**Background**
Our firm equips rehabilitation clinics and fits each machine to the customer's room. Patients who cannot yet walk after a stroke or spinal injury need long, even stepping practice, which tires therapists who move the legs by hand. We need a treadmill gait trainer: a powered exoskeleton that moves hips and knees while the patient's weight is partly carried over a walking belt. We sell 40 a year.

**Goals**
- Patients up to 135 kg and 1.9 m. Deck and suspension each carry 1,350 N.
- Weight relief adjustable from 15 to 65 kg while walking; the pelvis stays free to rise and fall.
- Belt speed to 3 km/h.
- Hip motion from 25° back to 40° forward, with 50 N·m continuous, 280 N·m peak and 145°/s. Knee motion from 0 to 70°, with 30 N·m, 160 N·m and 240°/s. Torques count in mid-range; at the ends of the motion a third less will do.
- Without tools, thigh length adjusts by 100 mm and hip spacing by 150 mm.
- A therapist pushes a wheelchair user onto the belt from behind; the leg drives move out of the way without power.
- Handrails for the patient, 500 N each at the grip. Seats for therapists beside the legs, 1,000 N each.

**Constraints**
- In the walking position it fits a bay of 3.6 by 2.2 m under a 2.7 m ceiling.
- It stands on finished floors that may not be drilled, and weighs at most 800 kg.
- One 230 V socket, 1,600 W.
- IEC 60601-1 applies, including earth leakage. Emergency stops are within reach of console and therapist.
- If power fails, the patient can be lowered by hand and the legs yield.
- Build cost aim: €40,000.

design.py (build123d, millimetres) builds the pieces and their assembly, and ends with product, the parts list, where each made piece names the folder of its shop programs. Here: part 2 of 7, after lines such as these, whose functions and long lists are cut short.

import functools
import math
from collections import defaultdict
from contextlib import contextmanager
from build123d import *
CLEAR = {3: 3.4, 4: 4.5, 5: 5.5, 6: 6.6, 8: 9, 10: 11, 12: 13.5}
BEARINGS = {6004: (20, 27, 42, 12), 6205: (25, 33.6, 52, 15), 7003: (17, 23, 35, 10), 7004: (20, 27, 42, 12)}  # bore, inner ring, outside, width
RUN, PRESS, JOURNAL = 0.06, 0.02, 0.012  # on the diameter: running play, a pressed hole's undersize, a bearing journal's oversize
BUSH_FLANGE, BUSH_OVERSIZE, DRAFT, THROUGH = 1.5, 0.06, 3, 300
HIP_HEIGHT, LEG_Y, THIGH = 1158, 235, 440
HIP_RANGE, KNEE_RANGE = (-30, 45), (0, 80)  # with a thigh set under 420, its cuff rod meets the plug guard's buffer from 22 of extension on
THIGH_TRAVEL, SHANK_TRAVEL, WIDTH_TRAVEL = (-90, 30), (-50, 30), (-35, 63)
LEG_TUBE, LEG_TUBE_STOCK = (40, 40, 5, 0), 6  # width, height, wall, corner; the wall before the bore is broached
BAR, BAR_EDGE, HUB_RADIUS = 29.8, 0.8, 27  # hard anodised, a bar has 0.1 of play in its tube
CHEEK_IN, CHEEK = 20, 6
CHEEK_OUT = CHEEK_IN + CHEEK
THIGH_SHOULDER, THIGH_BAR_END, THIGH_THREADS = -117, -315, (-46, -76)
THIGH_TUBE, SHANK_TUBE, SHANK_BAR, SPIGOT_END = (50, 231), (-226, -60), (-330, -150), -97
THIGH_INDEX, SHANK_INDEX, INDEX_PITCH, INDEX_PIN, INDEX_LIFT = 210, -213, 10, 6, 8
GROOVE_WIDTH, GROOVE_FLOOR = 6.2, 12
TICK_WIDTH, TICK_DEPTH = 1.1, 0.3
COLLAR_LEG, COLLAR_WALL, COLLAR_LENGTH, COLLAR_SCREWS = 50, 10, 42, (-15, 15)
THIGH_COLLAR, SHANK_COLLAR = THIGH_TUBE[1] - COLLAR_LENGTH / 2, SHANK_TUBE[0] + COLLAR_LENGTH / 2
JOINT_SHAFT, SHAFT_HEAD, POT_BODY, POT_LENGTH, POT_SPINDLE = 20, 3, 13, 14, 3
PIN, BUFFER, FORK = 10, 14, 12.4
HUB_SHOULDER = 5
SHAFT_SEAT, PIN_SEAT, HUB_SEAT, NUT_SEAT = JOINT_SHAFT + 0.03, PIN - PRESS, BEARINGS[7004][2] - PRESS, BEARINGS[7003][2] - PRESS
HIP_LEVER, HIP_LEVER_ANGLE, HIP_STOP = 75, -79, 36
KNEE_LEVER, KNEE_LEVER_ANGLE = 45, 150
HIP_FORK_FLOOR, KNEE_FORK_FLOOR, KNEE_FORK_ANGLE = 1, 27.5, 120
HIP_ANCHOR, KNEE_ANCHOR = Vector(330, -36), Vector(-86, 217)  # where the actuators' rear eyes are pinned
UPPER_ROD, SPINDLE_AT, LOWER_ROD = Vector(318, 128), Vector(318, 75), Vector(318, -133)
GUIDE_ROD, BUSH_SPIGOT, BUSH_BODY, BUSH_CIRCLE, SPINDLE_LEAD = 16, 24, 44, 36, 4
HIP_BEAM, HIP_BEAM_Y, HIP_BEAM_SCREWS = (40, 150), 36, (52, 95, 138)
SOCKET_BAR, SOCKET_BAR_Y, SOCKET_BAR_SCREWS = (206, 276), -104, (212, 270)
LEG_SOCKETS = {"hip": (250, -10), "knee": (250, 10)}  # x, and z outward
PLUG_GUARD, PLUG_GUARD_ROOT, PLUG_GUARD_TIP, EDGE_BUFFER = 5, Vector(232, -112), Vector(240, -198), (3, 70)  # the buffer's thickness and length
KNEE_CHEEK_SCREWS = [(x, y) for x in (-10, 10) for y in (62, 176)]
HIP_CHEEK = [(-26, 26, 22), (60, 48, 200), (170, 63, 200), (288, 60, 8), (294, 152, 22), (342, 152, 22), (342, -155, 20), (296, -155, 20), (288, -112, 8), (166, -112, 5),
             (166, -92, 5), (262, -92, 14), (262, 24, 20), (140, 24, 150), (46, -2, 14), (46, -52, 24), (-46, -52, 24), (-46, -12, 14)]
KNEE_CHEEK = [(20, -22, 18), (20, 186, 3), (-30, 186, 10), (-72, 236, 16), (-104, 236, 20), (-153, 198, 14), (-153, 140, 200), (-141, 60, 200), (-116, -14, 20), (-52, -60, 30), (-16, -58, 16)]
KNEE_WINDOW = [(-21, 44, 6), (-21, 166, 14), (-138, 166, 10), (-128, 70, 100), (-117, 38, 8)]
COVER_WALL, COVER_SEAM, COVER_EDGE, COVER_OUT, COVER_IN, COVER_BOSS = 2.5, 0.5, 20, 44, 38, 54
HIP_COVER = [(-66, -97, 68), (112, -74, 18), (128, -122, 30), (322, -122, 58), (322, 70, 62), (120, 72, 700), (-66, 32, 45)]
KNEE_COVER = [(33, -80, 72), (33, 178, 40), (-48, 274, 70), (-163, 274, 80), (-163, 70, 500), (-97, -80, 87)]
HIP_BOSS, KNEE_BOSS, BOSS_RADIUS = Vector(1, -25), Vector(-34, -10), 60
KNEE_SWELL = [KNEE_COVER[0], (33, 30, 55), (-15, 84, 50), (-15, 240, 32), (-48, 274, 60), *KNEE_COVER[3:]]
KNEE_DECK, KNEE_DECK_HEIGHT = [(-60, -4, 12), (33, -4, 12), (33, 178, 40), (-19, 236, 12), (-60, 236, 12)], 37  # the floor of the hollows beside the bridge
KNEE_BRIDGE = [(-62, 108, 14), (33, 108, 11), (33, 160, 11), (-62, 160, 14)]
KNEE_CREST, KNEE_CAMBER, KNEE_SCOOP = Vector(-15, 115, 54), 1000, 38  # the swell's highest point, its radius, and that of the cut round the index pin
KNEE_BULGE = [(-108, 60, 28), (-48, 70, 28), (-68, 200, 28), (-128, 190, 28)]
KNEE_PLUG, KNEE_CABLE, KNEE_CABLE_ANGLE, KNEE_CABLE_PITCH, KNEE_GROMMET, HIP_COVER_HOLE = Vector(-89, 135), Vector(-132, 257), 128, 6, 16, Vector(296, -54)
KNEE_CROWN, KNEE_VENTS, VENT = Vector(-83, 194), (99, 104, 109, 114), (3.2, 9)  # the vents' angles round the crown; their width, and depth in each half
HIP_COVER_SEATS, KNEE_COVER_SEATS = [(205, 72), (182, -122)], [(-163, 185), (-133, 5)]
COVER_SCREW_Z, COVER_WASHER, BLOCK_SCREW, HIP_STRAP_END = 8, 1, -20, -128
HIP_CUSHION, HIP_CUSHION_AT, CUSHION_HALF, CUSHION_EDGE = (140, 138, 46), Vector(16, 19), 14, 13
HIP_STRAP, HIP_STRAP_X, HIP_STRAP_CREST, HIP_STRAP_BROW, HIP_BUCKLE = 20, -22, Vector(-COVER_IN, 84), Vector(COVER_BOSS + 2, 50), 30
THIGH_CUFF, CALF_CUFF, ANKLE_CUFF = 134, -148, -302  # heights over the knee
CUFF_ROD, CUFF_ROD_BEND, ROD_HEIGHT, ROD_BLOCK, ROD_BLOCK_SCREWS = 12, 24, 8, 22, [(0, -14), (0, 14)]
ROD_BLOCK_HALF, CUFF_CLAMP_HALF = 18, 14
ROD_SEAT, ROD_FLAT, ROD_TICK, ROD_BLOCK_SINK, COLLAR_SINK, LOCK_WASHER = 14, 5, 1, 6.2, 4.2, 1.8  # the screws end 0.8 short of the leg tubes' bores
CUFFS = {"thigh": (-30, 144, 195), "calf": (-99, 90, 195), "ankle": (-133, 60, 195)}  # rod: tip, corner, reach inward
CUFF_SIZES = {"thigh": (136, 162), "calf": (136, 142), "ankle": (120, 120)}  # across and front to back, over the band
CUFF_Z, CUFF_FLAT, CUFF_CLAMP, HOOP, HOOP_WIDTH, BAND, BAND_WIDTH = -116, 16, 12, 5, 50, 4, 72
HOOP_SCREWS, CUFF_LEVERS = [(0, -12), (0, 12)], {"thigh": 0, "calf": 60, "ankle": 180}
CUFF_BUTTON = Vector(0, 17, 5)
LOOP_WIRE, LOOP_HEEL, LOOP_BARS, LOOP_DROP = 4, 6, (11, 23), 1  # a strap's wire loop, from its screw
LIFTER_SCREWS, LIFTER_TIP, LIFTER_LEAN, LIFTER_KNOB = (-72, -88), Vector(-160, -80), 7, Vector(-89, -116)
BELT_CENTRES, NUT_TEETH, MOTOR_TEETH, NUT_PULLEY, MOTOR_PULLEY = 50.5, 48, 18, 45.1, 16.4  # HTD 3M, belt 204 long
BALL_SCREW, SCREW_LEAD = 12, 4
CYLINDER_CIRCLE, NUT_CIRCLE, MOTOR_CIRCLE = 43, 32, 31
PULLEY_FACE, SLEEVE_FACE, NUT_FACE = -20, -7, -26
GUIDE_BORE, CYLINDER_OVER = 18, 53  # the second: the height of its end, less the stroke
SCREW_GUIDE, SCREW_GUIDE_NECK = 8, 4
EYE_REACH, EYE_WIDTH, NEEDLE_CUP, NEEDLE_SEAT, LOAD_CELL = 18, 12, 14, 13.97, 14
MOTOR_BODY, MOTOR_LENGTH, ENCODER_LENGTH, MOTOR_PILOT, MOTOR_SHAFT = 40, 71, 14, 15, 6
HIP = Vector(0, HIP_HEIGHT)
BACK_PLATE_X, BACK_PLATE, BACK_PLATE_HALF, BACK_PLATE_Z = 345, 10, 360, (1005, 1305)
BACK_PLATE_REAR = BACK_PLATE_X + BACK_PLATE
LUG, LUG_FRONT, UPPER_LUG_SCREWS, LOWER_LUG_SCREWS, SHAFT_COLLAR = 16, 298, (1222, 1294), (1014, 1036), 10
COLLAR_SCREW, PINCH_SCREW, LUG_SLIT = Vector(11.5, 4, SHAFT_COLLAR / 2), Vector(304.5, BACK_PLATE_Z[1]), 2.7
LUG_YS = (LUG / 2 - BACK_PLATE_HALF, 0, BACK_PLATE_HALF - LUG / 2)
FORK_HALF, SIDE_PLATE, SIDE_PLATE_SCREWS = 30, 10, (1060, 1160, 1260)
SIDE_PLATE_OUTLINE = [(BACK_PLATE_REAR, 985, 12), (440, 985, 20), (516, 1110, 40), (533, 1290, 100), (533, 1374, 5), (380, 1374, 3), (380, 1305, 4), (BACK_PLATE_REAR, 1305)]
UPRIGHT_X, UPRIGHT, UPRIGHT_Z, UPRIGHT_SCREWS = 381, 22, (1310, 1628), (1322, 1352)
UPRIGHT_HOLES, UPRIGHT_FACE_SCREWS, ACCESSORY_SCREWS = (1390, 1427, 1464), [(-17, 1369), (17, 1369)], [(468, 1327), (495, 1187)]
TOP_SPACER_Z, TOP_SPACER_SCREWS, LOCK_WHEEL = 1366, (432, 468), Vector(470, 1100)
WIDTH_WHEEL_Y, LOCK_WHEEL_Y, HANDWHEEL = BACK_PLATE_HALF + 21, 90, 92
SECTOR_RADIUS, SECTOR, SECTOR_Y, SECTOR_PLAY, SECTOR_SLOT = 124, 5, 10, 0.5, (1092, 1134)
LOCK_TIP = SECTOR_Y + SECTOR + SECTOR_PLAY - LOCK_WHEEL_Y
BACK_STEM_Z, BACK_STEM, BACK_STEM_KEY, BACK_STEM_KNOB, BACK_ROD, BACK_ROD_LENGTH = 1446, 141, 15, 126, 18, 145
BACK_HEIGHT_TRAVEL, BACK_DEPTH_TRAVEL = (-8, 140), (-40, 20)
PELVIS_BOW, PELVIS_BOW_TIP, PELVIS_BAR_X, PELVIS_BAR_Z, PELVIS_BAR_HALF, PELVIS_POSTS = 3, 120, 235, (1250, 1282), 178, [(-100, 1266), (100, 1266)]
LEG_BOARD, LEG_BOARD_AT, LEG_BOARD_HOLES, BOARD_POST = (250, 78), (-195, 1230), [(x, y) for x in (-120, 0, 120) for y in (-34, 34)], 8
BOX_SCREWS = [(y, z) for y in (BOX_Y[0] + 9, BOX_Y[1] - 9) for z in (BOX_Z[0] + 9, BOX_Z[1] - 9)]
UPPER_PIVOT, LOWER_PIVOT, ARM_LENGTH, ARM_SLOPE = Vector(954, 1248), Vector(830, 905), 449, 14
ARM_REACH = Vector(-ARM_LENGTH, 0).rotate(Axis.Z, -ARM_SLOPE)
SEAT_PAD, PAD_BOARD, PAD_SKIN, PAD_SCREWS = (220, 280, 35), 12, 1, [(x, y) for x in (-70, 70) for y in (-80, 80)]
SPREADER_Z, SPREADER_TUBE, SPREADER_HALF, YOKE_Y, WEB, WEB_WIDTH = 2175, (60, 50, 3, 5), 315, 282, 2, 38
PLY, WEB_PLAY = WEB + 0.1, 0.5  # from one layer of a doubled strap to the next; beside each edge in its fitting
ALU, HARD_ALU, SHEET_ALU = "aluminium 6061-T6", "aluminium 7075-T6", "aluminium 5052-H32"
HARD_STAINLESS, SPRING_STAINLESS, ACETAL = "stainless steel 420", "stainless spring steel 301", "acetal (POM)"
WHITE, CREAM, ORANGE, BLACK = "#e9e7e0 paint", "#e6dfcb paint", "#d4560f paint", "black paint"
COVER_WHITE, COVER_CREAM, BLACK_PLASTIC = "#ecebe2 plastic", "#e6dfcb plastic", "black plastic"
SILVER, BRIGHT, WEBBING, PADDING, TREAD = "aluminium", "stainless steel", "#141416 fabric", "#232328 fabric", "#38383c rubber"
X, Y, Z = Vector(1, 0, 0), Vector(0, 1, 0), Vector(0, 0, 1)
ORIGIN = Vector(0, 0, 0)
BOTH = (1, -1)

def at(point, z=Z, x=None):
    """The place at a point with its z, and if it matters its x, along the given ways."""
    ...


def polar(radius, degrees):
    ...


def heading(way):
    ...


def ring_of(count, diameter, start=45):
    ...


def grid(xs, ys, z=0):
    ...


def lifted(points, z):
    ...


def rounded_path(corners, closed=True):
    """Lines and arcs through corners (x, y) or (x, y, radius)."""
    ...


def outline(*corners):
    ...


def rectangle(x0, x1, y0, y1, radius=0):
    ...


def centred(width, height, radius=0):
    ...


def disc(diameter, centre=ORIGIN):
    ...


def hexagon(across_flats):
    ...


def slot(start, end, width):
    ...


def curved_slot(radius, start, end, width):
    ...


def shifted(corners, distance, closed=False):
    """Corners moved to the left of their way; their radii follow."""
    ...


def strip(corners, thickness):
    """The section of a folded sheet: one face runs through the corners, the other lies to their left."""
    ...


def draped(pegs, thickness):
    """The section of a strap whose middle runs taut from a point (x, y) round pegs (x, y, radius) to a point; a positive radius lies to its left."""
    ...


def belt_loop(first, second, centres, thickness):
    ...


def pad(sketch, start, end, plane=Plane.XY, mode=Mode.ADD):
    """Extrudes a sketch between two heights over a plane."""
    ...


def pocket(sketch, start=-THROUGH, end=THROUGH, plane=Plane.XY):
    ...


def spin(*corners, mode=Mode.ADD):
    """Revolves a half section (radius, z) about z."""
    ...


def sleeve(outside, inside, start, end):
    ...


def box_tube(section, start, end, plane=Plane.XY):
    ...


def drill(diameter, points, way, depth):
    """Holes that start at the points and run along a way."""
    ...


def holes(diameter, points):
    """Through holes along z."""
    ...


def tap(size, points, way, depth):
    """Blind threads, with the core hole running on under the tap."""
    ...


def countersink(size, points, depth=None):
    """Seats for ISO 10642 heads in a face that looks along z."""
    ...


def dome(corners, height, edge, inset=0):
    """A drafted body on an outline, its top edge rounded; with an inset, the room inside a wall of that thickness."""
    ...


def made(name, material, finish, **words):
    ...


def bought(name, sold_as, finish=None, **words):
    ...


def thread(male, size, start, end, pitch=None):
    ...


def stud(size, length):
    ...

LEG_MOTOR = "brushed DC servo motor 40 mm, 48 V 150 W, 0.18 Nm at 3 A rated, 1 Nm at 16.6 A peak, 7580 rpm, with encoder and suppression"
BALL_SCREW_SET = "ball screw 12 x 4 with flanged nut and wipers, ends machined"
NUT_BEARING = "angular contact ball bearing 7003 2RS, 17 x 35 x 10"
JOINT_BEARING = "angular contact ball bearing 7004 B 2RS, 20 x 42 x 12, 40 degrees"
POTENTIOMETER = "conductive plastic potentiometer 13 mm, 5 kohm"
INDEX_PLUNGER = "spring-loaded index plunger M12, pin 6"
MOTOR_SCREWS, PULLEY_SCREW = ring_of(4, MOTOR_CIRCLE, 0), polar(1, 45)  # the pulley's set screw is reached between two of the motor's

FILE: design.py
@made("Screw guide", "brass C360", "brass")
def make_screw_guide():
    """Its neck enters the nut sleeve, so that the joint is hard on its stop before the screw runs out."""
    with BuildPart() as p:
        sleeve(BALL_SCREW, 8, 0, SCREW_GUIDE_NECK)
        sleeve(GUIDE_BORE - 0.2, 8, SCREW_GUIDE_NECK, SCREW_GUIDE)
        chamfer(p.edges().filter_by(GeomType.CIRCLE).group_by(SortBy.RADIUS)[-1], 0.5)
    return p.part


@made("Rod eye", HARD_ALU, SILVER)
def make_rod_eye():
    with BuildPart() as p:
        pad(outline((-11, -11, 11), (6, -11, 11), (12, -7, 8), (EYE_REACH, -7), (EYE_REACH, 7), (12, 7, 8), (6, 11, 11), (-11, 11, 11)), -EYE_WIDTH / 2, EYE_WIDTH / 2)
        holes(NEEDLE_SEAT, [ORIGIN])
        drill(8, [X * EYE_REACH], -X, EYE_REACH)
    return p.part


@made("Eye spacer", ACETAL, "white plastic")
def make_eye_spacer():
    """Keeps an actuator's rear eye, and the needle cup in it, midway between the cheeks."""
    with BuildPart() as p:
        sleeve(18, PIN + 0.2, EYE_WIDTH / 2, CHEEK_IN - 0.2)
    return p.part


@bought("Needle bearing", "drawn cup needle bearing HK1012, 10 x 14 x 12", "steel", material="steel", grams=5)
def make_needle_bearing():
    with BuildPart() as p:
        sleeve(NEEDLE_CUP, PIN + RUN, -EYE_WIDTH / 2, EYE_WIDTH / 2)
    return p.part


@bought("Nut bearing inner ring", NUT_BEARING, "steel", material="steel", grams=14)
def make_nut_bearing_inner_ring():
    bore, race, _, width = BEARINGS[7003]
    with BuildPart() as p:
        sleeve(race, bore, 0, width)
    return p.part


@bought("Nut bearing outer ring", NUT_BEARING, "steel", material="steel", grams=26)
def make_nut_bearing_outer_ring():
    _, race, outside, width = BEARINGS[7003]
    with BuildPart() as p:
        sleeve(outside, race + RUN, 0, width)
    return p.part


@bought("Ball nut", BALL_SCREW_SET, "steel", material="steel", grams=85)
def make_ball_nut():
    bore = (BALL_SCREW + RUN) / 2
    with BuildPart() as p:
        spin((bore, NUT_FACE - 6), (10, NUT_FACE - 6), (10, NUT_FACE), (20, NUT_FACE), (20, PULLEY_FACE), (12, PULLEY_FACE), (12, -4.5), (bore, -4.5))
        holes(CLEAR[3], ring_of(4, NUT_CIRCLE))
    return p.part


@bought("Ball screw {0}", BALL_SCREW_SET, "steel", material="steel", threads=lambda length: [*stud(8, 10), thread(True, 8, Z * length, Z * (length + SCREW_GUIDE))])
def make_ball_screw(length):
    with BuildPart() as p:
        pad(disc(BALL_SCREW), 0, length)
        pad(disc(8), -10, length + SCREW_GUIDE)
    return p.part


def toothed_rim(diameter, teeth):
    pad(disc(diameter), PULLEY_FACE, SLEEVE_FACE)
    holes(1.8, ring_of(teeth, diameter - 0.6))


@bought("Nut pulley", "timing pulley HTD 3M, 48 teeth, 9 wide, no flanges, bore 24", SILVER, material="aluminium", grams=38)
def make_nut_pulley():
    with BuildPart() as p:
        toothed_rim(NUT_PULLEY, NUT_TEETH)
        holes(24 + RUN, [ORIGIN])
        holes(CLEAR[3], ring_of(4, NUT_CIRCLE))
    return p.part


@bought("Motor pulley", "timing pulley HTD 3M, 18 teeth, 9 wide, two flanges, bore 6", SILVER, material="aluminium", grams=10, threads=[thread(False, 3, PULLEY_SCREW * 7.5 - Z * 4, PULLEY_SCREW * 3 - Z * 4)])
def make_motor_pulley():
    with BuildPart() as p:
        toothed_rim(MOTOR_PULLEY, MOTOR_TEETH)
        for z in (PULLEY_FACE, SLEEVE_FACE - 1):
            pad(disc(MOTOR_PULLEY + 4), z, z + 1)
        pad(disc(15), SLEEVE_FACE, -1)
        holes(MOTOR_SHAFT, [ORIGIN])
        drill(3, [Z * -4], PULLEY_SCREW, 8)
    return p.part


@bought("Toothed belt", "toothed belt HTD 204-3M-9, 3 mm pitch", "black rubber", material="rubber", grams=5)
def make_toothed_belt():
    with BuildPart() as p:
        pad(belt_loop(NUT_PULLEY, MOTOR_PULLEY, BELT_CENTRES, 1.2), PULLEY_FACE + 2, SLEEVE_FACE - 2)
    return p.part


@bought("Leg motor", LEG_MOTOR, BLACK, material="steel", grams=480, threads=[thread(False, 3, q, q + Z * 6) for q in MOTOR_SCREWS])
def make_leg_motor():
    with BuildPart() as p:
        pad(disc(MOTOR_BODY), 0, MOTOR_LENGTH)
        pad(disc(26), MOTOR_LENGTH, MOTOR_LENGTH + ENCODER_LENGTH)
        pad(disc(MOTOR_PILOT), -2, 0)
        drill(MOTOR_SHAFT + RUN, [Z * -2], Z, MOTOR_LENGTH)
        drill(3, MOTOR_SCREWS, Z, 6)
    return p.part


@bought("Leg motor shaft", LEG_MOTOR, "steel", material="steel", grams=20)
def make_leg_motor_shaft():
    with BuildPart() as p:
        pad(disc(MOTOR_SHAFT), -22, MOTOR_LENGTH - 2.1)
        pocket(Rot(0, 0, heading(PULLEY_SCREW)) * rectangle(2.5, 4, -3, 3), -22, -4)
    return p.part


@bought("Load cell", "in-line load cell 5 kN with amplifier, 5 V, studs M8", BRIGHT, material="steel", grams=55,
        threads=[*stud(8, 9), thread(True, 8, Z * LOAD_CELL, Z * (LOAD_CELL + 14))])
def make_load_cell():
    with BuildPart() as p:
        pad(disc(26), 0, LOAD_CELL)
        pad(disc(8), -9, LOAD_CELL + 14)
    return p.part


# ---------------------------------------------------------------- hip and knee hinges


@made("Joint shaft", "stainless steel 303", BRIGHT)
def make_joint_shaft():
    """Hollow: the potentiometer lies in its head, and the leads leave by the threaded end."""
    head, tip, radius = -CHEEK_OUT - SHAFT_HEAD, CHEEK_OUT + 7, JOINT_SHAFT / 2
    seat = (POT_BODY + 0.1) / 2
    with BuildPart() as p:
        spin((seat, head), (14, head), (14, -CHEEK_OUT), (radius + JOURNAL / 2, -CHEEK_OUT), (radius + JOURNAL / 2, CHEEK_OUT - 3), (radius, CHEEK_OUT - 2),
             (radius, tip - 0.7), (radius - 0.7, tip), (4.5, tip), (4.5, head + POT_LENGTH), (seat, head + POT_LENGTH))
    return p.part


@made("Joint spacer", HARD_ALU, SILVER)
def make_joint_spacer():
    """Clamps an inner ring; its flange keeps the sheave from walking off the outer rings."""
    length = CHEEK_IN - BEARINGS[6004][3]
    with BuildPart() as p:
        sleeve(26, JOINT_SHAFT + 0.2, 0, length)
        sleeve(48, JOINT_SHAFT + 0.2, 3.4, length)
    return p.part


@bought("Joint bearing inner ring", JOINT_BEARING, "steel", material="steel", grams=24)
def make_joint_bearing_inner_ring():
    bore, race, _, width = BEARINGS[7004]
    with BuildPart() as p:
        sleeve(race, bore, 0, width)
    return p.part


@bought("Joint bearing outer ring", JOINT_BEARING, "steel", material="steel", grams=42)
def make_joint_bearing_outer_ring():
    _, race, outside, width = BEARINGS[7004]
    with BuildPart() as p:
        sleeve(outside, race + RUN, 0, width)
    return p.part


@made("Preload ring", "stainless steel 303", BRIGHT)
def make_preload_ring():
    """Between a joint's inner rings; faced 0.02 shorter than the hub's shoulder, so that the shaft's nut preloads the pair."""
    with BuildPart() as p:
        sleeve(26, JOINT_SHAFT + 0.2, -HUB_SHOULDER / 2, HUB_SHOULDER / 2)
    return p.part


@made("Hub spacer", "stainless steel 303", BRIGHT)
def make_hub_spacer():
    with BuildPart() as p:
        sleeve(26, JOINT_SHAFT + 0.2, HUB_SHOULDER / 2 + BEARINGS[7004][3], CHEEK_IN)
    return p.part


@bought("Potentiometer", POTENTIOMETER, "blue plastic", material="aluminium", grams=6)
def make_potentiometer():
    with BuildPart() as p:
        pad(disc(POT_BODY), 0, POT_LENGTH)
        drill(POT_SPINDLE + RUN, [ORIGIN], Z, 10)
    return p.part


@bought("Potentiometer spindle", POTENTIOMETER, "steel", material="steel", grams=1)
def make_potentiometer_spindle():
    with BuildPart() as p:
        pad(disc(POT_SPINDLE), -4, 9.9)
        pocket(rectangle(1, 2, -2, 2), -4, -0.5)
    return p.part


def sensor_arm(reach):
    """Carried by a joint's stop pin, it turns the potentiometer by the flat on its spindle."""
    with BuildPart() as p:
        pad(outline((-6, -6, 5), (reach + 9, -9, 8), (reach + 9, 9, 8), (-6, 6, 5)), 0, 2)
        holes(PIN + 0.1, [X * reach])
        pocket((disc(POT_SPINDLE + 0.1) - rectangle(1.05, 2, -2, 2)).face())
    return p.part


@made("Hip sensor arm", "ABS", BLACK_PLASTIC)
def make_hip_sensor_arm():
    return sensor_arm(HIP_STOP)


@made("Knee sensor arm", "ABS", BLACK_PLASTIC)
def make_knee_sensor_arm():
    return sensor_arm(KNEE_LEVER)


@bought("Stop buffer", "polyurethane buffer sleeve 9.7 x 14 x 6", "#c98a2b rubber", material="rubber")
def make_stop_buffer():
    with BuildPart() as p:
        sleeve(BUFFER, PIN - 0.3, 0, CHEEK)
    return p.part


# ---------------------------------------------------------------- links


def cover_seats(corners, near):
    """Places on a cover's seam, x pointing out of it."""
    seam = rounded_path(corners)
    points = [seam.closest_points(Vector(q))[0] for q in near]
    normals = [Z.cross(seam.tangent_at(seam.param_at_point(q))) for q in points]
    return [at(q, x=n if n.dot(q - seam.center(CenterOf.MASS)) > 0 else -n) for q, n in zip(points, normals)]


def block_screws(corners, near):
    return [(seat * Pos(BLOCK_SCREW, 0)).position for seat in cover_seats(corners, near)]


def cover_screw(side):
    """Where a cover screw's head bears, square to the drafted wall, seen from its seat."""
    slope = math.tan(math.radians(DRAFT))
    return at((-COVER_SCREW_Z * slope, 0, side * COVER_SCREW_Z), (1, 0, side * slope))


@made("Hip cheek", HARD_ALU, SILVER)
def make_hip_cheek():
    with BuildPart() as p:
        pad(outline(*HIP_CHEEK), 0, CHEEK)
        pocket(curved_slot(HIP_STOP, -90 - HIP_RANGE[1], -90 - HIP_RANGE[0], BUFFER + 0.6))
        pocket(rectangle(282, 324, -25, 40, 12))
        holes(SHAFT_SEAT, [ORIGIN])
        holes(PIN_SEAT, [HIP_ANCHOR])
        holes(BUSH_SPIGOT, [UPPER_ROD, SPINDLE_AT, LOWER_ROD])
        countersink(3, [at(rod + q + Z * z, way) for rod in (UPPER_ROD, LOWER_ROD) for q in ring_of(4, BUSH_CIRCLE) for z, way in ((0, -Z), (CHEEK, Z))], CHEEK)
        holes(CLEAR[5], grid(HIP_BEAM_SCREWS, [HIP_BEAM_Y]))
        holes(CLEAR[4], grid(SOCKET_BAR_SCREWS, [SOCKET_BAR_Y]) + block_screws(HIP_COVER, HIP_COVER_SEATS))
    return p.part


@made("Hip beam", ALU, SILVER)
def make_hip_beam():
    with BuildPart() as p:
        pad(rectangle(*HIP_BEAM, -8, 8), -CHEEK_IN, CHEEK_IN)
        for side in BOTH:
            tap(5, grid(HIP_BEAM_SCREWS, [0], side * CHEEK_IN), Z * -side, 12)
    return p.part


@made("Socket bar", ALU, SILVER)
def make_socket_bar():
    with BuildPart() as p:
        pad(rectangle(*SOCKET_BAR, -4, 4), -CHEEK_IN, CHEEK_IN)
        drill(14, [(x, -4, z) for x, z in LEG_SOCKETS.values()], Y, 8)  # M14x1 for the sockets
        for side in BOTH:
            tap(4, grid(SOCKET_BAR_SCREWS, [0], side * CHEEK_IN), Z * -side, 10)
    return p.part


@made("Plug guard", HARD_ALU, SILVER)
def make_plug_guard():
    """Stands inboard of the plugs and ahead of them. A short thigh's cuff rod stops on it, with or without power."""
    root, tip, (front, rear) = PLUG_GUARD_ROOT, PLUG_GUARD_TIP, SOCKET_BAR
    with BuildPart() as p:
        pad(outline((front - 1, root.Y, 3), (root.X, root.Y, 3), (tip.X, tip.Y), (tip.X + 2, tip.Y), (256, -178, 10), (260, root.Y, 3), (rear + 1, root.Y, 3),
                    (rear + 1, -92, 3), (front - 1, -92, 3)), 0, PLUG_GUARD)
        holes(CLEAR[4], grid(SOCKET_BAR_SCREWS, [SOCKET_BAR_Y]))
    return p.part


@bought("Edge buffer", "polyurethane U-profile for a 5 mm edge, 90 Shore A, 70 long", "black rubber", material="rubber")
def make_edge_buffer():
    thickness, length = EDGE_BUFFER
    with BuildPart() as p:
        pad(rectangle(-2, thickness, -PLUG_GUARD / 2 - 2, PLUG_GUARD / 2 + 2, 1), 0, length)
        pocket(rectangle(-2, 0, -PLUG_GUARD / 2, PLUG_GUARD / 2))
    return p.part


@made("Cover block", ALU, SILVER)
def make_cover_block():
    face = -COVER_WALL - 0.08
    heel = face - CHEEK_IN * math.tan(math.radians(DRAFT))
    with BuildPart() as p:
        pad(outline((BLOCK_SCREW - 6, -CHEEK_IN), (heel, -CHEEK_IN), (face, 0), (heel, CHEEK_IN), (BLOCK_SCREW - 6, CHEEK_IN)), -6, 6, Plane.XZ)
        for side in BOTH:
            screw = Plane(cover_screw(side))
            tap(4, [screw.origin], -screw.z_dir, 12)
            tap(4, [(BLOCK_SCREW, 0, side * CHEEK_IN)], Z * -side, 8)
    return p.part


@made("Carriage bush", ACETAL, "#b9bcc0 plastic")
def make_carriage_bush():
    with BuildPart() as p:
        sleeve(BUSH_SPIGOT - 0.08, GUIDE_ROD + 0.1, -CHEEK_OUT, CHEEK_OUT)
        sleeve(BUSH_BODY, GUIDE_ROD + 0.1, -CHEEK_IN, CHEEK_IN)
        for side in BOTH:
            tap(3, lifted(ring_of(4, BUSH_CIRCLE), side * CHEEK_IN), Z * -side, 11)
    return p.part


@made("Knee cheek", HARD_ALU, SILVER)
def make_knee_cheek():
    with BuildPart() as p:
        pad(outline(*KNEE_CHEEK), 0, CHEEK)
        pocket(outline(*KNEE_WINDOW))
        pocket(curved_slot(KNEE_LEVER, KNEE_LEVER_ANGLE + KNEE_RANGE[0], KNEE_LEVER_ANGLE + KNEE_RANGE[1], BUFFER + 0.6))
        pocket(disc(34, (-82, 6)))
        holes(SHAFT_SEAT, [ORIGIN])
        holes(PIN_SEAT, [KNEE_ANCHOR])
        holes(CLEAR[5], KNEE_CHEEK_SCREWS)
        holes(5, [Y * THIGH_CUFF + q for q in ROD_BLOCK_SCREWS])
        holes(CLEAR[4], block_screws(KNEE_COVER, KNEE_COVER_SEATS))
    return p.part


def bearing_seat():
    """For two angular contact bearings back to back, one on each side of a shoulder: their lines of pressure meet the axis 43 apart."""
    for side in BOTH:
        pocket(disc(HUB_SEAT), side * HUB_SHOULDER / 2, side * BAR)
    holes(36, [ORIGIN])


def length_scale(index, travel, rise=0):
    """Index holes with their ticks, and the groove whose ends stop the tip of the collar's screw; that stands higher than the index pin by a rise."""
    steps = range(index + travel[0], index + travel[1] + 1, INDEX_PITCH)
    holes(INDEX_PIN + 0.1, grid([0], steps))
    pocket(slot((steps[0] + rise, 0), (steps[-1] + rise, 0), GROOVE_WIDTH), GROOVE_FLOOR, BAR, Plane.YZ)
    for side in BOTH:
        pocket(Sketch([slot((6, y), (12, y), TICK_WIDTH) for y in steps]), side * (BAR / 2 - TICK_DEPTH), side * BAR)


@made("Thigh bar", HARD_ALU, SILVER)
def make_thigh_bar():
    half, hub = BAR / 2, HUB_RADIUS
    with BuildPart() as p:
        pad(outline((hub, hub, hub), (-hub, hub, hub), (-hub, -14, 20), (-20, -30, 20), (-20, THIGH_SHOULDER + 12), (-half, THIGH_SHOULDER + 3, 8), (-half, THIGH_BAR_END, 2),
                    (half, THIGH_BAR_END, 2), (half, THIGH_SHOULDER + 3, 8), (hub, -82, 14)), -half, half)
        chamfer(p.edges().filter_by(Plane.XY), BAR_EDGE)
        bearing_seat()
        holes(PIN_SEAT, [polar(HIP_LEVER, HIP_LEVER_ANGLE), Y * -HIP_STOP])
        pocket(slot((-92, 0), (-51, 0), FORK), HIP_FORK_FLOOR, 2 * hub, Plane.YZ)
        tap(6, grid([-20], THIGH_THREADS), X, 9)
        length_scale(THIGH_INDEX - THIGH, (-THIGH_TRAVEL[1], -THIGH_TRAVEL[0]))
    return p.part


@made("Shank head", HARD_ALU, SILVER)
def make_shank_head():
    half, hub, neck = BAR / 2, HUB_RADIUS, SHANK_TUBE[1]
    with BuildPart() as p:
        pad(outline((hub, hub, hub), (-20, hub, 10), (-40, 40, 12), (-57, 22, 12), (-20, -30, 20), (-20, neck + 12), (-half, neck + 3, 8), (-half, SPIGOT_END, 2),
                    (half, SPIGOT_END, 2), (half, neck + 3, 8), (20, neck + 12), (20, -30, 20), (hub, -14, 20)), -half, half)
        chamfer(p.edges().filter_by(Plane.XY), BAR_EDGE)
        bearing_seat()
        holes(PIN_SEAT, [polar(KNEE_LEVER, KNEE_LEVER_ANGLE)])
        pocket(Rot(0, 0, KNEE_FORK_ANGLE) * rectangle(KNEE_FORK_FLOOR, 80, -60, 60), -FORK / 2, FORK / 2)
        drill(6, grid([-half], LIFTER_SCREWS), X, BAR)
    return p.part


@made("Shank bar", HARD_ALU, SILVER)
def make_shank_bar():
    with BuildPart() as p:
        pad(rectangle(-BAR / 2, BAR / 2, *SHANK_BAR, 2), -BAR / 2, BAR / 2)
        chamfer(p.edges().filter_by(Plane.XY), BAR_EDGE)
        length_scale(SHANK_INDEX, SHANK_TRAVEL, SHANK_COLLAR - SHANK_INDEX)
        holes(5, [Y * ANKLE_CUFF + q for q in ROD_BLOCK_SCREWS])
    return p.part


def leg_tube(ends, index, collar):
    box_tube(LEG_TUBE, *ends, Plane.ZX)
    holes(INDEX_PIN + 0.5, [Y * index])
    drill(CLEAR[6], [(CHEEK_IN, collar)], -X, 6)
    drill(5, grid([CHEEK_IN], [collar + y for y in COLLAR_SCREWS]), -X, 6)


@made("Thigh tube", ALU, SILVER)
def make_thigh_tube():
    with BuildPart() as p:
        leg_tube(THIGH_TUBE, THIGH_INDEX, THIGH_COLLAR)
        holes(5, KNEE_CHEEK_SCREWS)
    return p.part


@made("Shank tube", ALU, SILVER)
def make_shank_tube():
    with BuildPart() as p:
        leg_tube(SHANK_TUBE, SHANK_INDEX, SHANK_COLLAR)
        holes(5, [Y * CALF_CUFF + q for q in ROD_BLOCK_SCREWS])
        drill(CLEAR[6], grid([-CHEEK_IN], LIFTER_SCREWS), X, 2 * CHEEK_IN)
    return p.part


def index_collar(index):
    heel = CHEEK_IN + COLLAR_WALL
    with BuildPart() as p:
        pad(rectangle(heel - COLLAR_LEG, heel, -COLLAR_LENGTH / 2, COLLAR_LENGTH / 2), heel - COLLAR_LEG, heel)
        pocket(centred(2 * CHEEK_IN, COLLAR_LENGTH), -CHEEK_IN, CHEEK_IN)
        holes(12, [Y * index])
        drill(6, [X * heel], -X, COLLAR_WALL)
        drill(CLEAR[5], grid([heel], COLLAR_SCREWS), -X, COLLAR_WALL)
        drill(9.5, grid([heel], COLLAR_SCREWS), -X, COLLAR_SINK)
    return p.part


@made("Index collar", ALU, SILVER)
def make_index_collar():
    return index_collar(THIGH_INDEX - THIGH_COLLAR)


@made("Left shank collar", ALU, SILVER)
def make_left_shank_collar():
    return index_collar(SHANK_INDEX - SHANK_COLLAR)


@made("Right shank collar", ALU, SILVER)
def make_right_shank_collar():
    return index_collar(SHANK_COLLAR - SHANK_INDEX)


@bought("Drag screw", "set screw M6 x 18 with flat nylon pad and locking patch", BRIGHT, material="stainless steel", threads=stud(6, 15))
def make_drag_screw():
    """It takes up a guide's play. Flush in the shank's collar, it keeps the bar from dropping out while the index pin is drawn."""
    with BuildPart() as p:
        pad(disc(6), -18, 0)
        pocket(hexagon(3), -3, 0)
    return p.part


@bought("Index plunger", INDEX_PLUNGER, BRIGHT, material="steel", grams=14, threads=stud(12, 9))
def make_index_plunger():
    with BuildPart() as p:
        pad(disc(12), -9, 0)
        pad(hexagon(14), 0, 8)
        holes(INDEX_PIN + RUN, [ORIGIN])
        pocket(disc(8.2), -5, INDEX_LIFT - 3)
    return p.part


@bought("Index pin", INDEX_PLUNGER, BLACK_PLASTIC, material="steel", grams=14)
def make_index_pin():
    with BuildPart() as p:
        spin((0, -22), (INDEX_PIN / 2, -22), (INDEX_PIN / 2, 8), (7, 8), (7, 16), (11, 18), (11, 25, 3), (0, 25))
        pad(disc(8), -5, -3)
    return p.part


def lifter_seat():
    return at(LIFTER_TIP, polar(1, 180 + LIFTER_LEAN), polar(1, 90 + LIFTER_LEAN))


@made("Lifter bracket", ALU, SILVER)
def make_lifter_bracket():
    top, low = (LIFTER_TIP + polar(reach, 90 + LIFTER_LEAN) for reach in (12, -14))
    with BuildPart() as p:
        pad(outline((-CHEEK_IN, -63), (-28, -63, 2), (-28, -100, 4), (-128, -100, 12), (-144, -84, 10), (-146, -66, 2), (top.X, top.Y, 2), (low.X, low.Y, 4), (-136, -132, 28), (-CHEEK_IN, -132)), -7.5, 7.5)
        drill(CLEAR[6], grid([-28], LIFTER_SCREWS), X, 8)
        tap(6, [LIFTER_TIP], polar(1, LIFTER_LEAN), 11)
        holes(6, [LIFTER_KNOB])
    return p.part


@made("Lifter bar", SPRING_STAINLESS, BRIGHT)
def make_lifter_bar():
    with BuildPart() as p:
        pad(rectangle(-12, 200, -12, 12, 3), 0, 3)
        pocket(slot(X * 22, X * 186, 8))
        holes(CLEAR[6], [ORIGIN])
    return p.part


# ---------------------------------------------------------------- cuffs


@made("Rod block", ALU, SILVER)
def make_rod_block():
    with BuildPart() as p:
        pad(centred(2 * ROD_BLOCK_HALF, 40, 5), 0, ROD_BLOCK)
        drill(ROD_SEAT, [(-ROD_BLOCK_HALF, 0, ROD_HEIGHT)], X, 2 * ROD_BLOCK_HALF)
        drill(6, [Z * ROD_HEIGHT], Z, ROD_BLOCK)
        holes(CLEAR[5], ROD_BLOCK_SCREWS)
        drill(9.5, lifted(ROD_BLOCK_SCREWS, ROD_BLOCK), -Z, ROD_BLOCK_SINK)
    return p.part


@bought("Rod bush", "wrapped bronze bush with flange, 12 x 14 x 9", "copper", material="bronze")
def make_rod_bush():
    with BuildPart() as p:
        sleeve(ROD_SEAT + PRESS, CUFF_ROD + 0.1, -9, 0)
        sleeve(2 * ROD_HEIGHT - 0.2, CUFF_ROD + 0.1, 0, 1)
    return p.part


@made("Cuff clamp", ALU, SILVER)
def make_cuff_clamp():
    with BuildPart() as p:
        pad(centred(2 * CUFF_CLAMP_HALF, 2 * CUFF_BUTTON.Y, 4), -CUFF_CLAMP, CUFF_CLAMP + 2)
        tap(5, [CUFF_BUTTON], -Y, 7)
        drill(ROD_SEAT, [X * -CUFF_CLAMP_HALF], X, 2 * CUFF_CLAMP_HALF)
        drill(6, [ORIGIN], Z, 2 * CUFF_CLAMP)
        tap(4, lifted(HOOP_SCREWS, -CUFF_CLAMP), Z, 9)
    return p.part

def cuff_rod(cuff):
    """The clamp lever bears on its graduated flat, so that the leg's weight can't turn it."""
    tip, corner, reach = CUFFS[cuff]
    flat_end = corner - CUFF_ROD_BEND - CUFF_ROD
    with BuildPart() as p:
        sweep(Plane.YZ.offset(tip) * disc(CUFF_ROD), rounded_path([(tip, 0), (corner, 0, CUFF_ROD_BEND), (corner, reach)], closed=False))
        chamfer(p.faces().filter_by(GeomType.PLANE).edges(), 1)
        pocket(rectangle(tip + 5, flat_end, -CUFF_ROD, -ROD_FLAT))
        pocket(Sketch([rectangle(x, x + ROD_TICK, -CUFF_ROD, TICK_DEPTH - ROD_FLAT) for x in range(tip + 12, flat_end - 5, INDEX_PITCH)]))
    return p.part


def cuff_form(cuff):
    """Half width, corner radius, front, and the height of the loops' screws; z points from the clamp to the leg."""
    width, depth = CUFF_SIZES[cuff]
    bend = width / 2 - CUFF_FLAT
    return width / 2, bend, HOOP + depth, HOOP + bend + LOOP_HEEL


def cuff_hoop(cuff):
    """A half hoop behind the leg."""
    half, bend, _, screw = cuff_form(cuff)
    tip = screw + LOOP_BARS[0] - LOOP_WIRE
    with BuildPart() as p:
        pad(strip([(half, tip), (half, HOOP, bend), (-half, HOOP, bend), (-half, tip)], HOOP), -HOOP_WIDTH / 2, HOOP_WIDTH / 2, Plane.XZ)
        countersink(4, lifted(HOOP_SCREWS, HOOP))
        drill(4, [(-half - HOOP, 0, screw)], X, 2 * (half + HOOP))
    return p.part


def cuff_band(cuff):
    """Padded webbing that lines the hoop and covers its screws; its ends meet in front of the leg."""
    half, bend, front, _ = cuff_form(cuff)
    with BuildPart() as p:
        pad(strip([(-0.5, front), (-half, front, bend), (-half, HOOP, bend), (half, HOOP, bend), (half, front, bend), (0.5, front)], BAND), -BAND_WIDTH / 2, BAND_WIDTH / 2, Plane.XZ)
    return p.part


def cuff_strap(cuff):
    """Sewn round one wire loop, drawn tight through the other, and laid back on its own hook-and-loop face."""
    half, bend, front, screw = cuff_form(cuff)
    corner, bar, turn = front - bend, half + HOOP - LOOP_DROP, 1.5 * WEB
    first, second, third = (bend + WEB / 2 + k * PLY for k in range(3))
    way = [(8 - CUFF_FLAT, corner + second), (-CUFF_FLAT, corner, second), (-bar, screw + LOOP_BARS[1], turn), (-CUFF_FLAT, corner, -first), (CUFF_FLAT, corner, -first),
           (bar, screw + LOOP_BARS[1], turn), (CUFF_FLAT, corner, third), (-CUFF_FLAT, corner, third), (-half - 6, corner + 18)]
    with BuildPart() as p:
        pad(draped(way, WEB), -WEB_WIDTH / 2, WEB_WIDTH / 2, Plane.XZ)
    return p.part


@made("Thigh cuff rod", HARD_STAINLESS, BRIGHT)
def make_thigh_cuff_rod():
    return cuff_rod("thigh")


@made("Calf cuff rod", HARD_STAINLESS, BRIGHT)
def make_calf_cuff_rod():
    return cuff_rod("calf")


@made("Ankle cuff rod", HARD_STAINLESS, BRIGHT)
def make_ankle_cuff_rod():
    return cuff_rod("ankle")


@made("Thigh cuff hoop", ALU, BLACK)
def make_thigh_cuff_hoop():
    return cuff_hoop("thigh")


@made("Calf cuff hoop", ALU, BLACK)
def make_calf_cuff_hoop():
    return cuff_hoop("calf")


@made("Ankle cuff hoop", ALU, BLACK)
def make_ankle_cuff_hoop():
    return cuff_hoop("ankle")


@made("Thigh cuff band", "fabric", WEBBING)
def make_thigh_cuff_band():
    return cuff_band("thigh")


@made("Calf cuff band", "fabric", WEBBING)
def make_calf_cuff_band():
    return cuff_band("calf")


@made("Ankle cuff band", "fabric", WEBBING)
def make_ankle_cuff_band():
    return cuff_band("ankle")


@made("Thigh cuff strap", "fabric", WEBBING)
def make_thigh_cuff_strap():
    return cuff_strap("thigh")


@made("Calf cuff strap", "fabric", WEBBING)
def make_calf_cuff_strap():
    return cuff_strap("calf")


@made("Ankle cuff strap", "fabric", WEBBING)
def make_ankle_cuff_strap():
    return cuff_strap("ankle")


@bought("Cuff loop", "welded wire loop for 38 mm webbing, on a screw-on clip", BRIGHT, material="stainless steel", grams=9)
def make_cuff_loop():
    half = WEB_WIDTH / 2 + 4
    with BuildPart() as p:
        wire = Pos(0, 0, -LOOP_DROP) * rectangle(*LOOP_BARS, -half, half, 3.5).outer_wire()
        sweep((wire ^ 0) * disc(LOOP_WIRE), wire)
        pad(outline((-LOOP_HEEL, -7, 5), (LOOP_BARS[0], -14), (LOOP_BARS[0], 14), (-LOOP_HEEL, 7, 5)), 0, 1)
        pad(disc(LOOP_WIRE + 2, (LOOP_BARS[0], -LOOP_DROP)), -14, 14, Plane.XZ)
        holes(CLEAR[4], [ORIGIN])
    return p.part


# ---------------------------------------------------------------- leg covers


def boss(centre, inset):
    """The round swelling over a joint."""
    section = [(BOSS_RADIUS, 0), (BOSS_RADIUS - 2, COVER_OUT - 1, 12), (BOSS_RADIUS - 15, COVER_BOSS, 18), (0, COVER_BOSS)]
    wall = shifted(section, inset)
    return Pos(centre) * Solid.revolve(Plane.XZ * outline((0, 0), (wall[0][0], 0), *wall[1:]), 360, Axis.Z)


def dimple(inset):
    """Marks the joint's axis, by which the therapist lines it up with the patient's."""
    with Locations(at(Z * (COVER_BOSS + 14), X)):
        Sphere(17 + inset, mode=Mode.SUBTRACT)


def outer_hip_form(inset):
    with BuildPart() as p:
        add([dome(HIP_COVER, COVER_OUT, COVER_EDGE, inset), boss(HIP_BOSS, inset)])
        dimple(inset)
    return p.part


def inner_hip_form(inset):
    return dome(HIP_COVER, COVER_IN, COVER_EDGE - 8, inset)


KNEE_CENTRE = KNEE_CREST - Z * KNEE_CAMBER


def on_knee_swell(spot):
    """The place on the swell's face over a spot, z pointing out of it."""
    offset = spot - Vector(KNEE_CREST.X, KNEE_CREST.Y)
    spoke = offset + Z * math.sqrt(KNEE_CAMBER ** 2 - offset.length ** 2)
    return at(KNEE_CENTRE + spoke, spoke)


def cambered(corners, edge, inset, sunk=0):
    """A drafted body on an outline, under the knee cover's cambered face, its top edge rounded."""
    with BuildPart(mode=Mode.PRIVATE) as body:
        pad(outline(*shifted(corners, inset, closed=True)), 0, KNEE_CREST.Z + 1)
        draft(body.faces().filter_by(lambda f: abs(f.normal_at().Z) < 0.5), Plane.XY, DRAFT)
        with Locations(at(KNEE_CENTRE, Y, -Z)):
            Sphere(KNEE_CAMBER - inset - sunk, mode=Mode.INTERSECT)
        fillet(body.faces().filter_by(GeomType.SPHERE).edges(), edge - inset)
    return body.part


@functools.cache
def outer_knee_form(inset):
    """A swell over the actuator runs into the boss, and bridges the cuff rod's block between two hollows."""
    with BuildPart() as p:
        add(cambered(KNEE_SWELL, COVER_EDGE, inset))
        add(dome(KNEE_DECK, KNEE_DECK_HEIGHT, 7, inset))
        add(cambered(KNEE_BRIDGE, 6, inset, sunk=0.2))
        add(boss(KNEE_BOSS, inset))
        dimple(inset)
    return p.part


def inner_knee_form(inset):
    with BuildPart() as p:
        add([dome(KNEE_COVER, COVER_IN, COVER_EDGE - 4, inset), dome(KNEE_BULGE, COVER_IN + 6, 14, inset)])
    return p.part


def hip_notches():
    """Openings in the rim, each with its depth: for the thigh and the knee cable, the carriage and the plugs."""
    return [(outline((-80, 4), (-80, -110), (96, -110), (96, -60), (-20, -60), (-20, 4)), CHEEK_OUT), (rectangle(284, 340, -140, 90), CHEEK_OUT + 1), (rectangle(236, 264, -140, -100), CHEEK_IN + 1)]


def outer_hip_notches():
    return [*hip_notches(), (rectangle(-80, -48, -26, -4), CHEEK_OUT + 11)]


def inner_hip_notches():
    return [*hip_notches()[:-1], (rectangle(228, 264, -140, -100), CHEEK_OUT + PLUG_GUARD + 1)]


def knee_notches(corner=10):
    """Openings in the rim, each with its depth: for the shank, the thigh's collar and the cable."""
    return [(rectangle(-34, 50, -100, 26), CHEEK_IN + 2), (rectangle(-24, 60, 184, 290, corner), COVER_BOSS), (Pos(KNEE_CABLE) * Rot(0, 0, KNEE_CABLE_ANGLE) * centred(30, KNEE_GROMMET), KNEE_GROMMET / 2)]


def knee_vents():
    return [(Pos(KNEE_CROWN) * Rot(0, 0, angle) * rectangle(65, 95, -VENT[0] / 2, VENT[0] / 2), VENT[1]) for angle in KNEE_VENTS]


def outer_knee_notches():
    return knee_notches(KNEE_SCOOP)


def inner_knee_openings():
    return knee_notches() + knee_vents()


def outer_knee_openings():
    return outer_knee_notches() + knee_vents()


@functools.cache
def half_shell(form, notches, wall=COVER_WALL):
    with BuildPart() as p:
        add(form(0))
        add(form(wall), mode=Mode.SUBTRACT)
        split(bisect_by=Plane.XY.offset(COVER_SEAM / 2))
        for sketch, depth in notches():
            pocket(sketch, -1, depth)
    return p.part


def leg_cover(form, notches, seats, side):
    """One half of a cover, on the side of +z or mirrored."""
    with BuildPart() as p:
        add(half_shell(form, notches))
        for seat in seats:
            screw = Plane(seat * cover_screw(1))
            drill(CLEAR[4] + 0.5, [screw.origin + screw.z_dir], -screw.z_dir, 2 * COVER_WALL)
        if form is outer_hip_form:
            holes(3, [HIP_COVER_HOLE])
        if form is outer_knee_form:
            plug = Plane(on_knee_swell(KNEE_PLUG))
            drill(18, [plug.origin + plug.z_dir], -plug.z_dir, 2 * COVER_WALL)
            holes(18, [Y * THIGH_CUFF])
            drill(CUFF_ROD + 2, [(CHEEK_IN, THIGH_CUFF, CHEEK_OUT + ROD_HEIGHT)], X, 20)
        if side < 0:
            mirror(about=Plane.XY, mode=Mode.REPLACE)
    return p.part


def hip_cover(form, side):
    return leg_cover(form, outer_hip_notches if form is outer_hip_form else inner_hip_notches, cover_seats(HIP_COVER, HIP_COVER_SEATS), side)


def knee_cover(form, side):
    return leg_cover(form, outer_knee_openings if form is outer_knee_form else inner_knee_openings, cover_seats(KNEE_COVER, KNEE_COVER_SEATS), side)


@made("Left outer hip cover", "ABS", COVER_WHITE)
def make_left_outer_hip_cover():
    return hip_cover(outer_hip_form, 1)


@made("Left inner hip cover", "ABS", COVER_WHITE)
def make_left_inner_hip_cover():
    return hip_cover(inner_hip_form, -1)


@made("Right outer hip cover", "ABS", COVER_WHITE)
def make_right_outer_hip_cover():
    return hip_cover(outer_hip_form, -1)


@made("Right inner hip cover", "ABS", COVER_WHITE)
def make_right_inner_hip_cover():
    return hip_cover(inner_hip_form, 1)


@made("Left outer knee cover", "ABS", COVER_WHITE)
def make_left_outer_knee_cover():
    return knee_cover(outer_knee_form, 1)


@made("Left inner knee cover", "ABS", COVER_WHITE)
def make_left_inner_knee_cover():
    return knee_cover(inner_knee_form, -1)


@made("Right outer knee cover", "ABS", COVER_WHITE)
def make_right_outer_knee_cover():
    return knee_cover(outer_knee_form, -1)


@made("Right inner knee cover", "ABS", COVER_WHITE)
def make_right_inner_knee_cover():
    return knee_cover(inner_knee_form, 1)


@bought("Cover washer", "silicone retaining washer 3.9 x 8 x 1", "#ecebe2 rubber", material="silicone")
def make_cover_washer():
    """Tight on its screw, so that it isn't lost when a cover comes off."""
    with BuildPart() as p:
        sleeve(8, 3.9, 0, COVER_WASHER)
    return p.part


@bought("Blanking plug", "blanking plug for an 18 mm hole", "#dcdbd2 plastic", material="LDPE")
def make_blanking_plug():
    with BuildPart() as p:
        spin((0, -6), (8.4, -6), (9.4, -COVER_WALL - 0.7), (9.4, -COVER_WALL - 0.3), (8.9, -COVER_WALL - 0.3), (8.9, 0), (11.5, 0), (11.5, 1.6, 1.2), (0, 1.6))
    return p.part


@bought("Knee grommet", "slit rubber grommet for a 16 mm square opening, gripping two cables of 4 to 4.5 mm", "black rubber", material="rubber")
def make_knee_grommet():
    with BuildPart() as p:
        pad(centred(KNEE_GROMMET, KNEE_GROMMET, 3), -5, 0)
        for start in (-5.5, 0):
            pad(centred(KNEE_GROMMET + 4, KNEE_GROMMET + 4, 6), start, start + 1.5)
        holes(4.4, grid([0], (-KNEE_CABLE_PITCH / 2, KNEE_CABLE_PITCH / 2)))
    return p.part


def cushion_form(inset):
    """Half of a hip cushion from its seam on, inside a cover of that thickness."""
    width, height, corner = HIP_CUSHION
    with BuildPart(mode=Mode.PRIVATE) as p:
        pad(centred(width - 2 * inset, height - 2 * inset, corner - inset), 0, CUSHION_HALF - inset)
        fillet(p.faces().sort_by(Axis.Z)[-1].edges(), CUSHION_EDGE - inset)
    return p.part


@made("Hip cushion", "foam", "grey foam")
def make_hip_cushion():
    with BuildPart() as p:
        add(cushion_form(PAD_SKIN))
        mirror(about=Plane.XY)
    return p.part


@made("Hip cushion cover", "leather", "#9a989c plastic")
def make_hip_cushion_cover():
    """Two are sewn together round the foam, and can be wiped clean."""
    with BuildPart() as p:
        add(cushion_form(0))
        add(cushion_form(PAD_SKIN), mode=Mode.SUBTRACT)
    return p.part


@made("Hip strap", "fabric", WEBBING)
def make_hip_strap():
    """Hangs from the cushion over the hip cover; x points outward."""
    crest, brow = HIP_STRAP_CREST, HIP_STRAP_BROW
    with BuildPart() as p:
        pad(strip([(crest.X, 46), (crest.X, crest.Y, 6), (brow.X, brow.Y, 30), (brow.X, HIP_STRAP_END)], -WEB), -HIP_STRAP / 2, HIP_STRAP / 2)
    return p.part


@made("Hip strap tip", "fabric", WEBBING)
def make_hip_strap_tip():
    with BuildPart() as p:
        pad(rectangle(HIP_STRAP_END, HIP_STRAP_END + 22, -HIP_STRAP / 2, HIP_STRAP / 2), COVER_BOSS + WEB, COVER_BOSS + 2 * WEB, Plane.YZ)
    return p.part


@bought("Hip strap buckle", "cam buckle, a clip for 20 mm webbing", BLACK_PLASTIC, material=ACETAL, grams=6)
def make_hip_strap_buckle():
    half = HIP_STRAP / 2 + 0.5
    with BuildPart() as p:
        pad(centred(32, 2 * half + 6, 3), -WEB - 2.5, 6)
        pocket(centred(40, 2 * half), -WEB, 6)
        pocket(rectangle(7, 12, -half, half))
        pad(outline((-13, 0, 2), (-3, 0, 2), (14, 5, 1), (14, 7.5, 1), (-13, 6, 2)), -half, half, Plane.XZ)
    return p.part


@bought("Leg socket", "circular panel socket 8-pole, 2 power contacts 14 A, thread M14x1", "nickel", material="brass", grams=18, threads=[thread(True, 14, ORIGIN, Z * -8, 1)])
def make_leg_socket():
    with BuildPart() as p:
        spin((0, -16), (5, -16), (5, -8), (7, -8), (7, 0), (9, 0), (9, 16), (6, 16), (6, 6), (0, 6))
    return p.part


def leg_plug():
    with BuildPart() as p:
        spin((0, -10), (6, -10), (6, 0), (8.5, 0), (8.5, 26), (7, 28), (5.5, 56), (0, 56))
    return p.part


@bought("Hip plug", "circular cable plug 8-pole, black boot", BLACK_PLASTIC, material="brass", grams=30)
def make_hip_plug():
    return leg_plug()


@bought("Knee plug", "circular cable plug 8-pole, red boot", "#b3201c plastic", material="brass", grams=30)
def make_knee_plug():
    return leg_plug()


# ---------------------------------------------------------------- pelvis frame

WIDTH_SCREW = "lead screw Tr16x4, right and left hand, with bronze nuts"
GAS_SPRING = "gas spring 14/28, stroke 80, 2450 N, progression 1.3 to 1.4, with eyes"
PELVIS_PIVOTS = [UPPER_PIVOT + ARM_REACH, LOWER_PIVOT + ARM_REACH]
SIDE_PLATE_YS = [side * (FORK_HALF + SIDE_PLATE / 2) for side in BOTH]
HOLDER_SCREWS = grid([UPRIGHT_X + UPRIGHT / 2], UPRIGHT_SCREWS) + grid(TOP_SPACER_SCREWS, [TOP_SPACER_Z])


@made("Back plate", ALU, SILVER)
def make_back_plate():
    with BuildPart() as p:
        pad(rectangle(-BACK_PLATE_HALF, BACK_PLATE_HALF, *BACK_PLATE_Z, 3), 0, BACK_PLATE)
        for side in BOTH:
            pocket(rectangle(side * 60, side * 200, 1060, 1165, 20))
        pocket(slot(*((-SECTOR_Y - SECTOR / 2, z) for z in SECTOR_SLOT), SECTOR + 3))  # for the lock sector's corner at the lowest setting
        countersink(5, grid(LUG_YS, UPPER_LUG_SCREWS + LOWER_LUG_SCREWS, BACK_PLATE))
        holes(CLEAR[6], grid(SIDE_PLATE_YS, SIDE_PLATE_SCREWS))
        holes(6, PELVIS_POSTS)
        holes(4, BOX_SCREWS)
        holes(3, [Vector(LEG_BOARD_AT) + q for q in LEG_BOARD_HOLES])
    return p.part


def lug_slit():
    return Pos(HIP + UPPER_ROD) * rectangle(-25, -3, -LUG_SLIT / 2, LUG_SLIT / 2)


@made("End plate", ALU, SILVER)
def make_end_plate():
    """Shuts the frame's end, outboard of the hip cover at its widest setting, and carries both rods and the spindle."""
    low, high = BACK_PLATE_Z
    with BuildPart() as p:
        pad(outline((LUG_FRONT, low, 10), (BACK_PLATE_X, low), (BACK_PLATE_X, high), (LUG_FRONT, high, 1.5)), -LUG / 2, LUG / 2)
        holes(GUIDE_ROD + 0.03, [HIP + UPPER_ROD])
        holes(GUIDE_ROD + 0.1, [HIP + SPINDLE_AT, HIP + LOWER_ROD])
        pocket(lug_slit())
        drill(CLEAR[5], [PINCH_SCREW], -Y, PINCH_SCREW.Y - HIP.Y - UPPER_ROD.Y)
        tap(5, [PINCH_SCREW], -Y, 31)
        drill(6, [HIP + LOWER_ROD], -Y, 21)
        tap(5, grid([BACK_PLATE_X], UPPER_LUG_SCREWS + LOWER_LUG_SCREWS), -X, 12)
    return p.part


@made("Upper lug", ALU, SILVER)
def make_upper_lug():
    with BuildPart() as p:
        pad(outline((LUG_FRONT, 1210, 16), (BACK_PLATE_X, 1210), (BACK_PLATE_X, BACK_PLATE_Z[1]), (LUG_FRONT, BACK_PLATE_Z[1], 16)), -LUG / 2, LUG / 2)
        holes(GUIDE_ROD + 0.1, [HIP + UPPER_ROD, HIP + SPINDLE_AT])
        tap(5, grid([BACK_PLATE_X], UPPER_LUG_SCREWS), -X, 12)
    return p.part


@made("Lower lug", ALU, SILVER)
def make_lower_lug():
    with BuildPart() as p:
        pad(outline((LUG_FRONT, BACK_PLATE_Z[0], 10), (BACK_PLATE_X, BACK_PLATE_Z[0]), (BACK_PLATE_X, 1045), (LUG_FRONT, 1045, 10)), -LUG / 2, LUG / 2)
        holes(GUIDE_ROD + 0.1, [HIP + LOWER_ROD])
        tap(5, grid([BACK_PLATE_X], LOWER_LUG_SCREWS), -X, 12)
    return p.part


@made("Guide rod", "hardened shaft steel", "chrome")
def make_guide_rod():
    with BuildPart() as p:
        pad(disc(GUIDE_ROD), -BACK_PLATE_HALF, BACK_PLATE_HALF)
    return p.part


@bought("Width spindle", WIDTH_SCREW, "steel", material="steel")
def make_width_spindle():
    with BuildPart() as p:
        pad(disc(GUIDE_ROD), -BACK_PLATE_HALF, WIDTH_WHEEL_Y + 12)
    return p.part


@bought("Width nut {0}", WIDTH_SCREW, "bronze", material="bronze")
def make_width_nut(hand):
    with BuildPart() as p:
        sleeve(BUSH_SPIGOT + 2 * PRESS, GUIDE_ROD + 0.1, -CHEEK_OUT, CHEEK_OUT)
        sleeve(28, GUIDE_ROD + 0.1, -CHEEK_IN, CHEEK_IN)
    return p.part


@bought("Shaft collar", "slit clamping collar 16 x 30 x 10", BRIGHT, material="steel", threads=[thread(False, 3, COLLAR_SCREW - Y * 4.7, COLLAR_SCREW - Y * 13)])
def make_shaft_collar():
    with BuildPart() as p:
        sleeve(30, GUIDE_ROD, 0, SHAFT_COLLAR)
        pocket(rectangle(0, 20, -0.7, 0.7))
        drill(6, [COLLAR_SCREW], Y, 12)
        drill(CLEAR[3], [COLLAR_SCREW], -Y, COLLAR_SCREW.Y)
        drill(3, [COLLAR_SCREW], -Y, 20)
    return p.part


def handwheel():
    Torus(HANDWHEEL / 2 - 6.5, 6.5)
    pad(centred(HANDWHEEL - 14, 22), -4, 4)
    pad(disc(28), -18, 8)


@bought("Width handwheel", "two-spoke handwheel 92, bore 16, with crank handle", BLACK_PLASTIC, material="PA6-GF30", threads=[thread(False, 6, (0, 14, -11), (0, 8, -11))])
def make_width_handwheel():
    with BuildPart() as p:
        handwheel()
        holes(GUIDE_ROD, [ORIGIN])
        drill(6, [Z * -11], Y, 15)
        with Locations((HANDWHEEL / 2 - 8, 0, 34)):
            Cone(6, 9.5, 66)
        fillet(p.faces().sort_by(Axis.Z)[-1].edges(), 4)
    return p.part


@bought("Lock handwheel", "two-spoke handwheel 92 with long hub and stud M10", BLACK_PLASTIC, material="PA6-GF30", grams=130,
        threads=[thread(True, 10, Z * (LOCK_TIP + 30), Z * LOCK_TIP)])
def make_lock_handwheel():
    with BuildPart() as p:
        handwheel()
        pad(disc(15), 0, 9.5)
        pad(disc(20), LOCK_TIP + 30, 0)
        pad(disc(10), LOCK_TIP, 0)
    return p.part


@bought("Ball knob", "ball knob 36 with stud M6", BLACK_PLASTIC, material="bakelite", threads=stud(6, 13))
def make_ball_knob():
    with BuildPart() as p:
        spin((0, -13), (3, -13), (3, 0), (5, 0), (5, 6), (0, 6))
        with Locations(Z * 22):
            Sphere(18)
    return p.part


@made("Side plate", ALU, SILVER)
def make_side_plate():
    with BuildPart() as p:
        pad(outline(*SIDE_PLATE_OUTLINE), -SIDE_PLATE / 2, SIDE_PLATE / 2)
        holes(CLEAR[10], PELVIS_PIVOTS)
        holes(10, [LOCK_WHEEL])
        holes(CLEAR[5], HOLDER_SCREWS)
        holes(5, ACCESSORY_SCREWS)
        tap(6, grid([BACK_PLATE_REAR], SIDE_PLATE_SCREWS), X, 12)
    return p.part


@made("Top spacer", ALU, SILVER)
def make_top_spacer():
    with BuildPart() as p:
        pad(rectangle(TOP_SPACER_SCREWS[0] - 8, TOP_SPACER_SCREWS[1] + 8, -8, 8), -FORK_HALF, FORK_HALF)
        for side in BOTH:
            tap(5, grid(TOP_SPACER_SCREWS, [0], side * FORK_HALF), Z * -side, 12)
    return p.part


@made("Back pad upright", ALU, SILVER)
def make_back_pad_upright():
    low, high = (BACK_STEM_Z + end for end in BACK_HEIGHT_TRAVEL)
    with BuildPart() as p:
        pad(rectangle(-FORK_HALF, FORK_HALF, *UPRIGHT_Z, 2), 0, UPRIGHT)
        pocket(slot((0, low), (0, high + BACK_STEM_KEY), 8.2))
        pocket(Sketch([slot((14, z), (24, z), TICK_WIDTH) for z in range(BACK_STEM_Z + 30, UPRIGHT_Z[1] - 10, 10)]), -1, TICK_DEPTH)
        for side in BOTH:
            tap(5, grid([side * FORK_HALF], UPRIGHT_SCREWS, UPRIGHT / 2), X * -side, 12)
            tap(4, grid([side * FORK_HALF], UPRIGHT_HOLES, UPRIGHT / 2), X * -side, 8)
        tap(4, UPRIGHT_FACE_SCREWS, Z, 9)
    return p.part


@made("Back pad stem", ALU, SILVER)
def make_back_pad_stem():
    bore = (BACK_ROD + 0.1) / 2
    with BuildPart() as p:
        spin((4, 0), (22, 0), (22, 17), (20, 19), (15, 19), (15, BACK_STEM - 1), (14, BACK_STEM), (bore, BACK_STEM), (bore, 11), (4, 11))
        drill(8 - PRESS, [Y * BACK_STEM_KEY], Z, 11)
        with Locations((0, BACK_STEM_KEY, 11)):
            Cone(3.9, 0, 2.3, align=(Align.CENTER, Align.CENTER, Align.MIN), mode=Mode.SUBTRACT)
        drill(6, [Z * BACK_STEM_KNOB], -X, 16)
    return p.part
